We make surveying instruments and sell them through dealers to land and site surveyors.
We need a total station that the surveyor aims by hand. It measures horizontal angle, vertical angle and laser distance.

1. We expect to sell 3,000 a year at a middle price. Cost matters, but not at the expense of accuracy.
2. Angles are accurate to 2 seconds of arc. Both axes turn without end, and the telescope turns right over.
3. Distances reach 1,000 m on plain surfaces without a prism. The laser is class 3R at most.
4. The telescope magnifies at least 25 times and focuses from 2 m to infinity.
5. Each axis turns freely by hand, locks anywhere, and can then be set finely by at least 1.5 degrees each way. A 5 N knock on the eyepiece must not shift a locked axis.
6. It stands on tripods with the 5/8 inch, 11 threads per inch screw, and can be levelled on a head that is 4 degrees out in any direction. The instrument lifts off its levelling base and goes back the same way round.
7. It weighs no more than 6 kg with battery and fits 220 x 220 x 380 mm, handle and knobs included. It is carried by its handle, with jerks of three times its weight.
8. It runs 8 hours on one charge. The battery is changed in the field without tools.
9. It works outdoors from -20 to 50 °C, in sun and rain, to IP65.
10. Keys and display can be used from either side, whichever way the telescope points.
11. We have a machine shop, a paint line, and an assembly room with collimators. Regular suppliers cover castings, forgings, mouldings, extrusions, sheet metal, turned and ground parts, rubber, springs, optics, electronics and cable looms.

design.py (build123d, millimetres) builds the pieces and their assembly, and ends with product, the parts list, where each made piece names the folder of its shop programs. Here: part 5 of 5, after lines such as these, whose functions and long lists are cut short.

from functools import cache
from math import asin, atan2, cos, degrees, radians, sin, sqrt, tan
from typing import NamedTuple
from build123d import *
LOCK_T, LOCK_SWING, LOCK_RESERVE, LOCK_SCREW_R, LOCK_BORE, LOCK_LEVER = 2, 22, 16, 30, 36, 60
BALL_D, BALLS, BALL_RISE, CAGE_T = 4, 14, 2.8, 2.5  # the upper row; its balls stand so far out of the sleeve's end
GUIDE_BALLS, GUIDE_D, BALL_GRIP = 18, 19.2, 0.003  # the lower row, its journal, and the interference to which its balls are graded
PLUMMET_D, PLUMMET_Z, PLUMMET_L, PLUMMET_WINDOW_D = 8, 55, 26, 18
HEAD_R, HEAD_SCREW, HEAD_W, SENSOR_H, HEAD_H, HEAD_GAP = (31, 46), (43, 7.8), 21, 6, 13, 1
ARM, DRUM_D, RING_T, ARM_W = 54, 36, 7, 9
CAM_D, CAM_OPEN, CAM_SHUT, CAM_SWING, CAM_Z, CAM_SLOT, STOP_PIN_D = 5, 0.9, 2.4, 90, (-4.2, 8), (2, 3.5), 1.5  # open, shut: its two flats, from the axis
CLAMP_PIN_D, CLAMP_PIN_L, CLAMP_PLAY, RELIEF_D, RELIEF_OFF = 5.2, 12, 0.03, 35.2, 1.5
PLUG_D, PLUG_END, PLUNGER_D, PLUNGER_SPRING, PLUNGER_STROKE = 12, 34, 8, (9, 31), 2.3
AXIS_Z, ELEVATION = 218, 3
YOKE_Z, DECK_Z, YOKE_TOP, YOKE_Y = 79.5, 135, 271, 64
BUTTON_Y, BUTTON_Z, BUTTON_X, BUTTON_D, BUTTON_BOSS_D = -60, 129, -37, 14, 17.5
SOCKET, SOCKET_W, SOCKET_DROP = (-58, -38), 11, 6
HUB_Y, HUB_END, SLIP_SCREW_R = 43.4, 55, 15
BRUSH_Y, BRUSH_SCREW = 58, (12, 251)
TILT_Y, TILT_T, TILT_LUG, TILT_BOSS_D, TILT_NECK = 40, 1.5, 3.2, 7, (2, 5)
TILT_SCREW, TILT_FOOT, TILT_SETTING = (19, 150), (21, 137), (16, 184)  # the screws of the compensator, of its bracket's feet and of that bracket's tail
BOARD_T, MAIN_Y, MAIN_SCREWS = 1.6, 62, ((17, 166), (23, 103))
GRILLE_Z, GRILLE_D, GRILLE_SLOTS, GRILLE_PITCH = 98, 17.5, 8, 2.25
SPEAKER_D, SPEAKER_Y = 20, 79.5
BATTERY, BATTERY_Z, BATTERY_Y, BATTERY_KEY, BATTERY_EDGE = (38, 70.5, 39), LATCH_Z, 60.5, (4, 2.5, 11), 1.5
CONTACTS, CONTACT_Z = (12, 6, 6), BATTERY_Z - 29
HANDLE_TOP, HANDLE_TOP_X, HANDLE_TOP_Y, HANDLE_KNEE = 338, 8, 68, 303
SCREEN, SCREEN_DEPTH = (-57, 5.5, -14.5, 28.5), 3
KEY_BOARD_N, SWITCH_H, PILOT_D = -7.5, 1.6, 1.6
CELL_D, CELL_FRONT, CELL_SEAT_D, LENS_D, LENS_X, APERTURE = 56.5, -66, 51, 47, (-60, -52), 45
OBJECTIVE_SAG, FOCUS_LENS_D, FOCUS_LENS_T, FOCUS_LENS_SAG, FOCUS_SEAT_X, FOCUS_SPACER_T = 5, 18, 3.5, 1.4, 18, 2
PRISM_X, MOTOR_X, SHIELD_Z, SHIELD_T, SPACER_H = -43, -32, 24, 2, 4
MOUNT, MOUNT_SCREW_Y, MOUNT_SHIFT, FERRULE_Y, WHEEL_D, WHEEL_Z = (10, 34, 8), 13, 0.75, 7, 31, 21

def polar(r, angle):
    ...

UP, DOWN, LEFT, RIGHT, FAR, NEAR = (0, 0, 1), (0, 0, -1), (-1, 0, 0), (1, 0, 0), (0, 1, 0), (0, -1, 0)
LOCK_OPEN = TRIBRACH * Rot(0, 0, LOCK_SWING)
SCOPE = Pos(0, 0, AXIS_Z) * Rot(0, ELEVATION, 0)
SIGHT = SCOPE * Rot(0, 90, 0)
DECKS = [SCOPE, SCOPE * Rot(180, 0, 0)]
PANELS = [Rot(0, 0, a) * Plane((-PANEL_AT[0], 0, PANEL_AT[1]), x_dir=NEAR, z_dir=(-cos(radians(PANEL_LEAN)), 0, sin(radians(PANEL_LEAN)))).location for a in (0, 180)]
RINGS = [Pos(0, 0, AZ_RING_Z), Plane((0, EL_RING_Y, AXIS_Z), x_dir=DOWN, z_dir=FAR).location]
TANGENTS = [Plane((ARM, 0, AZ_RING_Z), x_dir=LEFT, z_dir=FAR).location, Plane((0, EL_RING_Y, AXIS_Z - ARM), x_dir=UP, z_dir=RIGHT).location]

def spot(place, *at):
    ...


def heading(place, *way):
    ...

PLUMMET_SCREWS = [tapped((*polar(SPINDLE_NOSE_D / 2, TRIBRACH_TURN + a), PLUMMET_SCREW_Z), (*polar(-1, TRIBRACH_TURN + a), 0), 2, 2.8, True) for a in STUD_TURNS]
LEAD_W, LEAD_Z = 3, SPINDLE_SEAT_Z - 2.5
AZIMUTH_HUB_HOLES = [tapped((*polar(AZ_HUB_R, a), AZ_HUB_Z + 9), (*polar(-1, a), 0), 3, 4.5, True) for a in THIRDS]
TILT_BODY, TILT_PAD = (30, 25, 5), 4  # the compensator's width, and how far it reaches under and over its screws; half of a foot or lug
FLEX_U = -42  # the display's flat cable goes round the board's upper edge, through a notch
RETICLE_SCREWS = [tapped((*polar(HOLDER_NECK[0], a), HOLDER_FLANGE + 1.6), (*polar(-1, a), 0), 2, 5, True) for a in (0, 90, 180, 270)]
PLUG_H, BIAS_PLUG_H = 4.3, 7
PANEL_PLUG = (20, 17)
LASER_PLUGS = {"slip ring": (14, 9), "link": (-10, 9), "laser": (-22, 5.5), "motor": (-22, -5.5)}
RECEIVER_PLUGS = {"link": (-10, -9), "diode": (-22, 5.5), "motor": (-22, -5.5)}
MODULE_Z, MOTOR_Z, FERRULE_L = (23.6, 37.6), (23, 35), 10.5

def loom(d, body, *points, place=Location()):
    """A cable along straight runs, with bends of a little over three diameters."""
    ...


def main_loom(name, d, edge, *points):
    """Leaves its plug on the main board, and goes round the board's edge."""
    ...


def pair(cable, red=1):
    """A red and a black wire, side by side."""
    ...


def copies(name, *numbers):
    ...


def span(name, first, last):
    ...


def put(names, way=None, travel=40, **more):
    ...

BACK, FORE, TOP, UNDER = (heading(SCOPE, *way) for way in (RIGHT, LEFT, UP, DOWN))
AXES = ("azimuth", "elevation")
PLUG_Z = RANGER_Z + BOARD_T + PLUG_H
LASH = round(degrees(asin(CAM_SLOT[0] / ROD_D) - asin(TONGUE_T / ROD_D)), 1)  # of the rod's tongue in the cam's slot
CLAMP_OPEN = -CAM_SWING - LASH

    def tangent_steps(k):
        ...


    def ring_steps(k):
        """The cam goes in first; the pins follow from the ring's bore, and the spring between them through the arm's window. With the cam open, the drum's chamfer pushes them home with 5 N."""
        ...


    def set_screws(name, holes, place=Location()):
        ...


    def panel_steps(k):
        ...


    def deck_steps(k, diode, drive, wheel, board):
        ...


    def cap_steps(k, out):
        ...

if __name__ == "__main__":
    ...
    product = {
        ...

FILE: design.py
        "followers": [follower for k, (axis, toward) in enumerate(zip(AXES, (1, -1)), 1) for follower in (
            {"joint": f"{axis} fine", "between": [f"Clamp ring-{k}", f"Tangent screw-{k}"], "toward": toward}, {"joint": f"{axis} plunger", "between": [f"Plunger-{k}", f"Clamp ring-{k}"], "toward": 1},
            {"joint": f"{axis} clamp.slide", "between": [f"Cam clip-{k}", f"Tangent screw-{k}"], "toward": 1}, {"joint": f"{axis} cam", "between": [f"Clamp cam-{k}", f"Cam rod-{k}"], "pushed": True},
            {"joint": f"{axis} thrust", "between": [f"Clamp pin-{2 * k}", f"Clamp cam-{k}"], "toward": 1})],
        "springs": [spring for k, (axis, place, ring_at) in enumerate(zip(AXES, TANGENTS, RINGS), 1) for spring in (
            {"copy": f"Plunger spring-{k}", "from": ["yoke", spot(place, 0, 0, -PLUNGER_SPRING[1])], "to": [f"{axis} plunger", spot(place, 0, 0, -PLUNGER_SPRING[0])]},
            {"copy": f"Clamp spring-{k}", "from": [f"{axis} clamp ring", spot(ring_at, DRUM_D / 2 + CLAMP_PIN_L, 0, 0)], "to": [f"{axis} thrust pin", spot(ring_at, ARM - CAM_SHUT - CLAMP_PIN_L, 0, 0)]})],
        # Azimuth and elevation are aimed by hand; the only motors turn the rangefinder's shutter and filter wheel.
        "drives": [{"joint": name.lower(), "by": [f"{name} motor-1", f"{name} rotor-1"], "rated": 0.0002, "peak": 0.0003, "speed": 1800, "brake": False} for name in ("Shutter", "Attenuator")],
        "tools": [{"on": "Objective-1", "at": spot(SIGHT, 0, 0, LENS_X[0] - OBJECTIVE_SAG), "payload_kg": 0}],
        # Rails: battery 7.4 V, 1 A at most, through the main board's fuse; from it 5 V 0.6 A by a step-down converter, and 3.3 V 0.15 A by a regulator on each board.
        # 5 V feeds both panels (UART) and, behind the main board's power switch, the four encoder heads (SPI), the compensator (I2C) and, through the slip ring (5 V, ground, two UART lines), the laser board.
        # The laser board drives the ranging laser (35 mA, up to 55 when hot) and the shutter's stepper (0.2 A), and feeds the receiver board.
        # Plummet and speaker are switched by transistors on the main board; the measuring button and the data socket are its inputs.
        # On each board, leads of unlike pin-out have plugs of another series or pin count, so that none fits a socket where it would do harm.
        "cables": [
            *pair(main_loom("battery", 1.3, (-25.5, 113), (-25.5, 42, 113), (0, BATTERY_Y - 4.2, 117), (0, BATTERY_Y - 4.2, CONTACT_Z - CONTACTS[1] / 2)), -1),
            *pair(main_loom("front panel", 1.2, (-25.5, 117), (-25.5, -52, 117), (-26, -20, 110), spot(PANELS[0], *PANEL_PLUG, -27), spot(PANELS[0], *PANEL_PLUG, KEY_BOARD_N - BOARD_T - PLUG_H)), -1),
            *pair(main_loom("rear panel", 1.2, (25.5, 112), (25.5, 20, 110), spot(PANELS[1], *PANEL_PLUG, -27), spot(PANELS[1], *PANEL_PLUG, KEY_BOARD_N - BOARD_T - PLUG_H))),
            *(main_loom(name, 1.5, (s * 25, z), (s * 25, -54, z), (s * 25, -44, 125), (s * 25, -31, 125), (s * 38, -21, 125), (s * 38, -HEAD_W / 2, 125))
              for name, s, z in (("front head", -1, 139), ("rear head", 1, 128))),
            *(main_loom(name, 1.4, (s * 29, AXIS_Z + t * 10), (s * 29, -57.7, AXIS_Z + t * 10), (0, -57.7, AXIS_Z + t * 20), (0, -57.7, AXIS_Z + t * (HEAD_R[0] + 2)))
              for name, s, t in (("lower head", 1, -1), ("upper head", -1, 1))),
            main_loom("compensator", 1.5, (27.5, 141), (27.5, -52, 141), (27.5, -52, 114.5), (27.5, 32, 114.5), (8, TILT_Y + 7, 114.5), (8, TILT_Y + 7, TILT_SCREW[1] - TILT_BODY[1])),
            main_loom("slip ring", 1.5, (24, 153), (24, -48, 153), (24, -48, 113.5), (24, 56.3, 113.5), (20.5, 56.3, 150), (20.5, 56.3, 205), (20.5, 66, 232), (14, 63.2, BRUSH_SCREW[1]), (6, 63.2, BRUSH_SCREW[1])),
            *pair(main_loom("plummet", 0.8, (26, 159), (26, -58, 159), (0, -46, 150), (0, -46, LEAD_Z + 1.2), (0, 0, LEAD_Z + 1.2), (0, 0, PLUMMET_Z + PLUMMET_L))),
            *pair(main_loom("button", 0.8, (-24, 159), (-24, -58, 159), (-19, -59, 145), (-19, BUTTON_Y, BUTTON_Z), (BUTTON_X + 9, BUTTON_Y, BUTTON_Z))),
            main_loom("socket", 1.5, (-27.5, 152), (-27.5, -50, 152), (-27.5, -50, 111), (-27.5, -34, 111), (*SOCKET, 100), (*SOCKET, YOKE_Z + 6)),
            *pair(main_loom("speaker", 0.8, None, (0, -70.5, GRILLE_Z), (0, -SPEAKER_Y + 3.6, GRILLE_Z))),
            *(loom(0.3, "yoke", *((FLEX_U, v, KEY_BOARD_N + n) for v, n in ((SCREEN[3] + 2, 1), (33, 1), (33, -2.8), (28, -2.8))), place=panel) for panel in PANELS),
            loom(1.5, "telescope", (0, HUB_END, 0), (0, 16.3, 0), (2, 16.3, 18), (2, 16.3, PLUG_Z + 5), (*LASER_PLUGS["slip ring"], PLUG_Z + 5), (*LASER_PLUGS["slip ring"], PLUG_Z), place=SCOPE),
            loom(1.5, "telescope", (*LASER_PLUGS["link"], PLUG_Z), (*LASER_PLUGS["link"], PLUG_Z + 5), (-1.6, 17, PLUG_Z + 5), (-1.6, 17, -PLUG_Z - 5), (*LASER_PLUGS["link"], -PLUG_Z - 5), (*LASER_PLUGS["link"], -PLUG_Z), place=SCOPE),
            *(loom(1, "telescope", (*plug, start), (*plug, PLUG_Z + 7), (x, 0, PLUG_Z + 7), (x, 0, z), place=deck) for plug, start, x, z, deck in (
                (LASER_PLUGS["laser"], PLUG_Z, PRISM_X, MODULE_Z[1], DECKS[0]), (LASER_PLUGS["motor"], PLUG_Z, MOTOR_X, MOTOR_Z[1], DECKS[0]),
                (RECEIVER_PLUGS["diode"], PLUG_Z - PLUG_H + BIAS_PLUG_H, PRISM_X, MODULE_Z[1], DECKS[1]), (RECEIVER_PLUGS["motor"], PLUG_Z, MOTOR_X, MOTOR_Z[1], DECKS[1]))),
            # the reference fibre
            {**loom(2, "telescope", *((x, y, s * z) for s in (1, -1) for x, y, z in [(PRISM_X, s * FERRULE_Y, MODULE_Z[0] + FERRULE_L), (PRISM_X, s * FERRULE_Y, 48), (5, 17, 48)][::s]), place=SCOPE),
             "d": 0.9, "finish": "orange rubber"},
        ],
        "order": [
            put("Yoke-1"),
            # azimuth axis
            put(copies("Encoder sensor", 1, 2), DOWN, 70),
            put("Plunger housing-1", FAR, 90), put("Plunger spring-1", FAR, 90), put("Plunger-1", FAR, 90),
            ring_steps(1),
            {"group": "azimuth disc", "steps": [put("Azimuth hub-1"), put("Code disc-1", UP)]},
            {"group": "spindle", "steps": [put("Azimuth spindle-1"), put("Plummet pivot-1", DOWN), put("Laser plummet-1", DOWN), *set_screws("Plummet screw", PLUMMET_SCREWS)]},
            {"group": "azimuth axis", "steps": [put("Azimuth sleeve-1"), put("@clamp 1", UP), put("@azimuth disc", UP), *set_screws("Hub set screw", AZIMUTH_HUB_HOLES), put("Ball cage-1", UP),
                                                put(span("Ball", 1, BALLS), UP), put("@spindle", UP, 80), *(put(name, DOWN) for name in span("Ball", BALLS + 1, BALLS + GUIDE_BALLS)), put("Spindle nut-1", DOWN)]},
            put("@azimuth axis", path=[[0, 0, -3], [-5.5, 0, 0], [0, 0, -70]]), put(span("Spindle screw", 1, 4), UP), put("Deck film-1", UP),
            put("Encoder lamp-1", RIGHT), put("Encoder lamp-2", LEFT), put(span("Encoder screw", 1, 4), DOWN, 70),
            *tangent_steps(1), put("Data socket-1", DOWN), put("Plate vial washer-1", UP), put("Plate vial-1", UP), put(span("Plate vial screw", 1, 2), UP),
            {"group": "base housing", "steps": [put("Base housing-1"), put("Base seal-1", UP), put("Plummet window-1", UP), put(span("Locating foot", 1, 3), DOWN), put("Locating lug-1", DOWN)]},
            put("@base housing", DOWN), put(span("Sleeve screw", 1, 3), DOWN),
            # telescope
            {"group": "objective lens", "steps": [put("Objective-1"), put("Coupling prism-1", BACK)]},
            {"group": "objective", "steps": [put("Objective cell-1"), put("@objective lens", FORE), put("Lens ring-1", FORE)]},
            {"group": "slide", "steps": [put("Focus slide-1"), put("Focus spacer-1", FORE), put("Focusing lens-1", FORE), put("Slide plunger-1", FAR, 10)]},
            {"group": "reticle", "steps": [put("Reticle cell-1"), put("Reticle-1", BACK)]},
            {"group": "eye end", "steps": [put("Reticle holder-1"), put("Focus seal-2", BACK), put("Erecting prism-1", FORE)]},
            {"group": "eyepiece", "steps": [put("Eyepiece-1"), put("Eyepiece lens-1", FORE), put("Eyepiece seal-1", BACK)]},
            {"group": "focus tube", "steps": [put("Focus tube-1"), put("Focus seal-1", BACK), put("Selective mirror-1", FORE)]},
            {"group": "telescope", "steps": [
                put("Telescope body-1"), put("@objective", FORE), put("@focus tube", BACK, 60), put("@slide", BACK, 70), put("Focus nut-1", BACK), put("Focus pin-1", TOP), put("Focus ring-1", BACK),
                put("@eye end", BACK), put("@reticle", BACK), *set_screws("Reticle screw", RETICLE_SCREWS, SIGHT), put("@eyepiece", BACK), put("Cover seal-1", BACK), put("Reticle cover-1", BACK),
                *deck_steps(1, "Ranging laser-1", "Shutter", "Shutter-1", "Laser board-1"), *deck_steps(2, "Avalanche photodiode-1", "Attenuator", "Attenuator filter-1", "Receiver board-1"),
                *cap_steps(2, UNDER), put("Axle seal-1", NEAR), put("Axle seal-2", FAR)]},
            put("@telescope", UP, 130),
            # elevation axis
            *(step for k, out in ((1, NEAR), (2, FAR)) for step in (
                put(f"Stub axle-{k}", out, 50), put(span("Axle screw", 3 * k - 2, 3 * k), out, 50), put([f"Bearing inner ring-{k}", f"Bearing outer ring-{k}"], out, 50),
                put("Bearing spacer-1" if k == 1 else "Preload wave spring-1", out), put(f"Bearing retainer-{k}", out), put(span("Retainer screw", 4 * k - 3, 4 * k), out))),
            put(copies("Encoder sensor", 3, 4), NEAR), put("Axle hub-1", NEAR), put(span("Hub screw", 1, 3), NEAR), put("Code disc-2", NEAR),
            put(copies("Encoder lamp", 3, 4), NEAR), put(span("Encoder screw", 5, 8), NEAR),
            put("Compensator washer-1", FAR), put("Compensator bracket-1", FAR), put(span("Compensator screw", 3, 5), FAR),
            ring_steps(2), put("@clamp 2", FAR), put("Axle hub-2", FAR), put(span("Hub screw", 4, 6), FAR),
            *panel_steps(1), *panel_steps(2),
            {"group": "plunger", "steps": [put("Plunger housing-2"), put("Plunger spring-2", RIGHT, 25), put("Plunger-2", RIGHT, 20)]}, put("@plunger", LEFT), *tangent_steps(2),
            put(["Slip ring-1", "Brush block-1"], FAR), put(span("Slip ring screw", 1, 3), FAR), put(span("Brush screw", 1, 2), FAR),
            # the slip ring's lead is plugged into the laser board before the upper cap goes on
            *cap_steps(1, TOP), put("Peep sight-1", TOP),
            put("Compensator-1", FAR), put(span("Compensator screw", 1, 2), FAR),
            # main board and covers
            put("Measure button-1", LEFT, 12), put("Main board-1", NEAR), put(span("Main board screw", 1, 4), NEAR),
            {"group": "near cover", "steps": [put("Near cover-1"), put("Speaker-1", FAR), put("Type plate-1", NEAR)]},
            put("Near gasket-1", NEAR), put("@near cover", NEAR), put([*span("Long cover screw", 1, 4), *span("Short cover screw", 1, 2)], NEAR),
            {"group": "far cover", "steps": [put("Far cover-1"), put("Door gasket-1", FAR), put("Battery contacts-1", NEAR)]},
            put("Far gasket-1", FAR), put("@far cover", FAR), put([*span("Long cover screw", 5, 8), *span("Short cover screw", 3, 4)], FAR),
            {"group": "handle", "steps": [put("Handle core-1"), put("Handle shell-1", UP, 70)]}, put("@handle", UP),
            put("Thumb screw-1", path=[[0, 0, 9], [0, -25, 0]]), put("Thumb screw-2", path=[[0, 0, 9], [0, 25, 0]]),
            {"group": "door", "steps": [put("Battery door-1"), put("Battery pad-1", NEAR)]},
            put("Battery-1", FAR), put("@door", FAR),
            # tribrach
            {"group": "lock", "steps": [put("Lock ring-1"), put("Lock knob-1", heading(LOCK_OPEN, *polar(1, LOCK_LEVER), 0))]},
            {"group": "base plate", "steps": [put("Base plate-1"), put(span("Seat roller", 1, 6), UP)]},
            *({"group": f"foot {k}", "steps": [put(f"Foot screw-{k}"), put(f"Foot ball-{k}", DOWN)]} for k in (1, 2, 3)),
            {"group": "feet", "steps": [put("Spring plate-1"), *(put(f"@foot {k}", DOWN, 50) for k in (1, 2, 3)), put(span("Foot knob", 1, 3), UP), put("@base plate", DOWN), put("Tripod nut-1", UP)]},
            {"group": "tribrach", "steps": [put("Tribrach body-1"), put(span("Foot nut", 1, 3), DOWN), put("Vial cushion-1", UP), put("Circular vial-1", UP), put(span("Vial screw", 1, 3), DOWN),
                                            put("@lock", DOWN), put(span("Lock washer", 1, 3), DOWN), put(span("Lock screw", 1, 3), DOWN), put("@feet", DOWN),
                                            put(span("Stop washer", 1, 3), UP), put(span("Stop screw", 1, 3), UP), put(span("Foot cap", 1, 3), UP)]},
            put("@tribrach", DOWN),
        ],
        "show": [
            {"move": {"tribrach lock": -LOCK_SWING}, "seconds": 0.4},
            {"move": {"foot screw 1": -360, **{f"{axis} clamp.turn": CLAMP_OPEN for axis in AXES}}, "seconds": 0.6},
            {"move": {"azimuth": 60, "elevation": 25}, "seconds": 1.1},
            {"move": {f"{axis} clamp.turn": LASH for axis in AXES}, "seconds": 0.3},
            {"move": {"azimuth tangent": 720, "azimuth": 58.9, "elevation tangent": 720, "elevation": 23.9, "focus ring": 400}, "seconds": 1},
            {"move": {"shutter": 180, "attenuator": 180}, "light": True, "seconds": 0.3},
            {"move": {"shutter": 0, "attenuator": 40}, "light": True, "seconds": 0.3},
            {"move": {f"{axis} clamp.turn": -CAM_SWING for axis in AXES}, "seconds": 0.3},
            {"move": {"azimuth": 238.9, "elevation": 180 - 23.9 - 2 * ELEVATION}, "seconds": 1.6},
            {"move": {"azimuth": 360, "elevation": 0}, "seconds": 1.2},
        ],
        "spec": {"grams": 5500, "size": [None, None, HANDLE_TOP], "volts": 7.4, "watts": 2.8, "run_hours": 8, "ip": 65, "use": "outdoor", "celsius": [-20, 50]},
    }
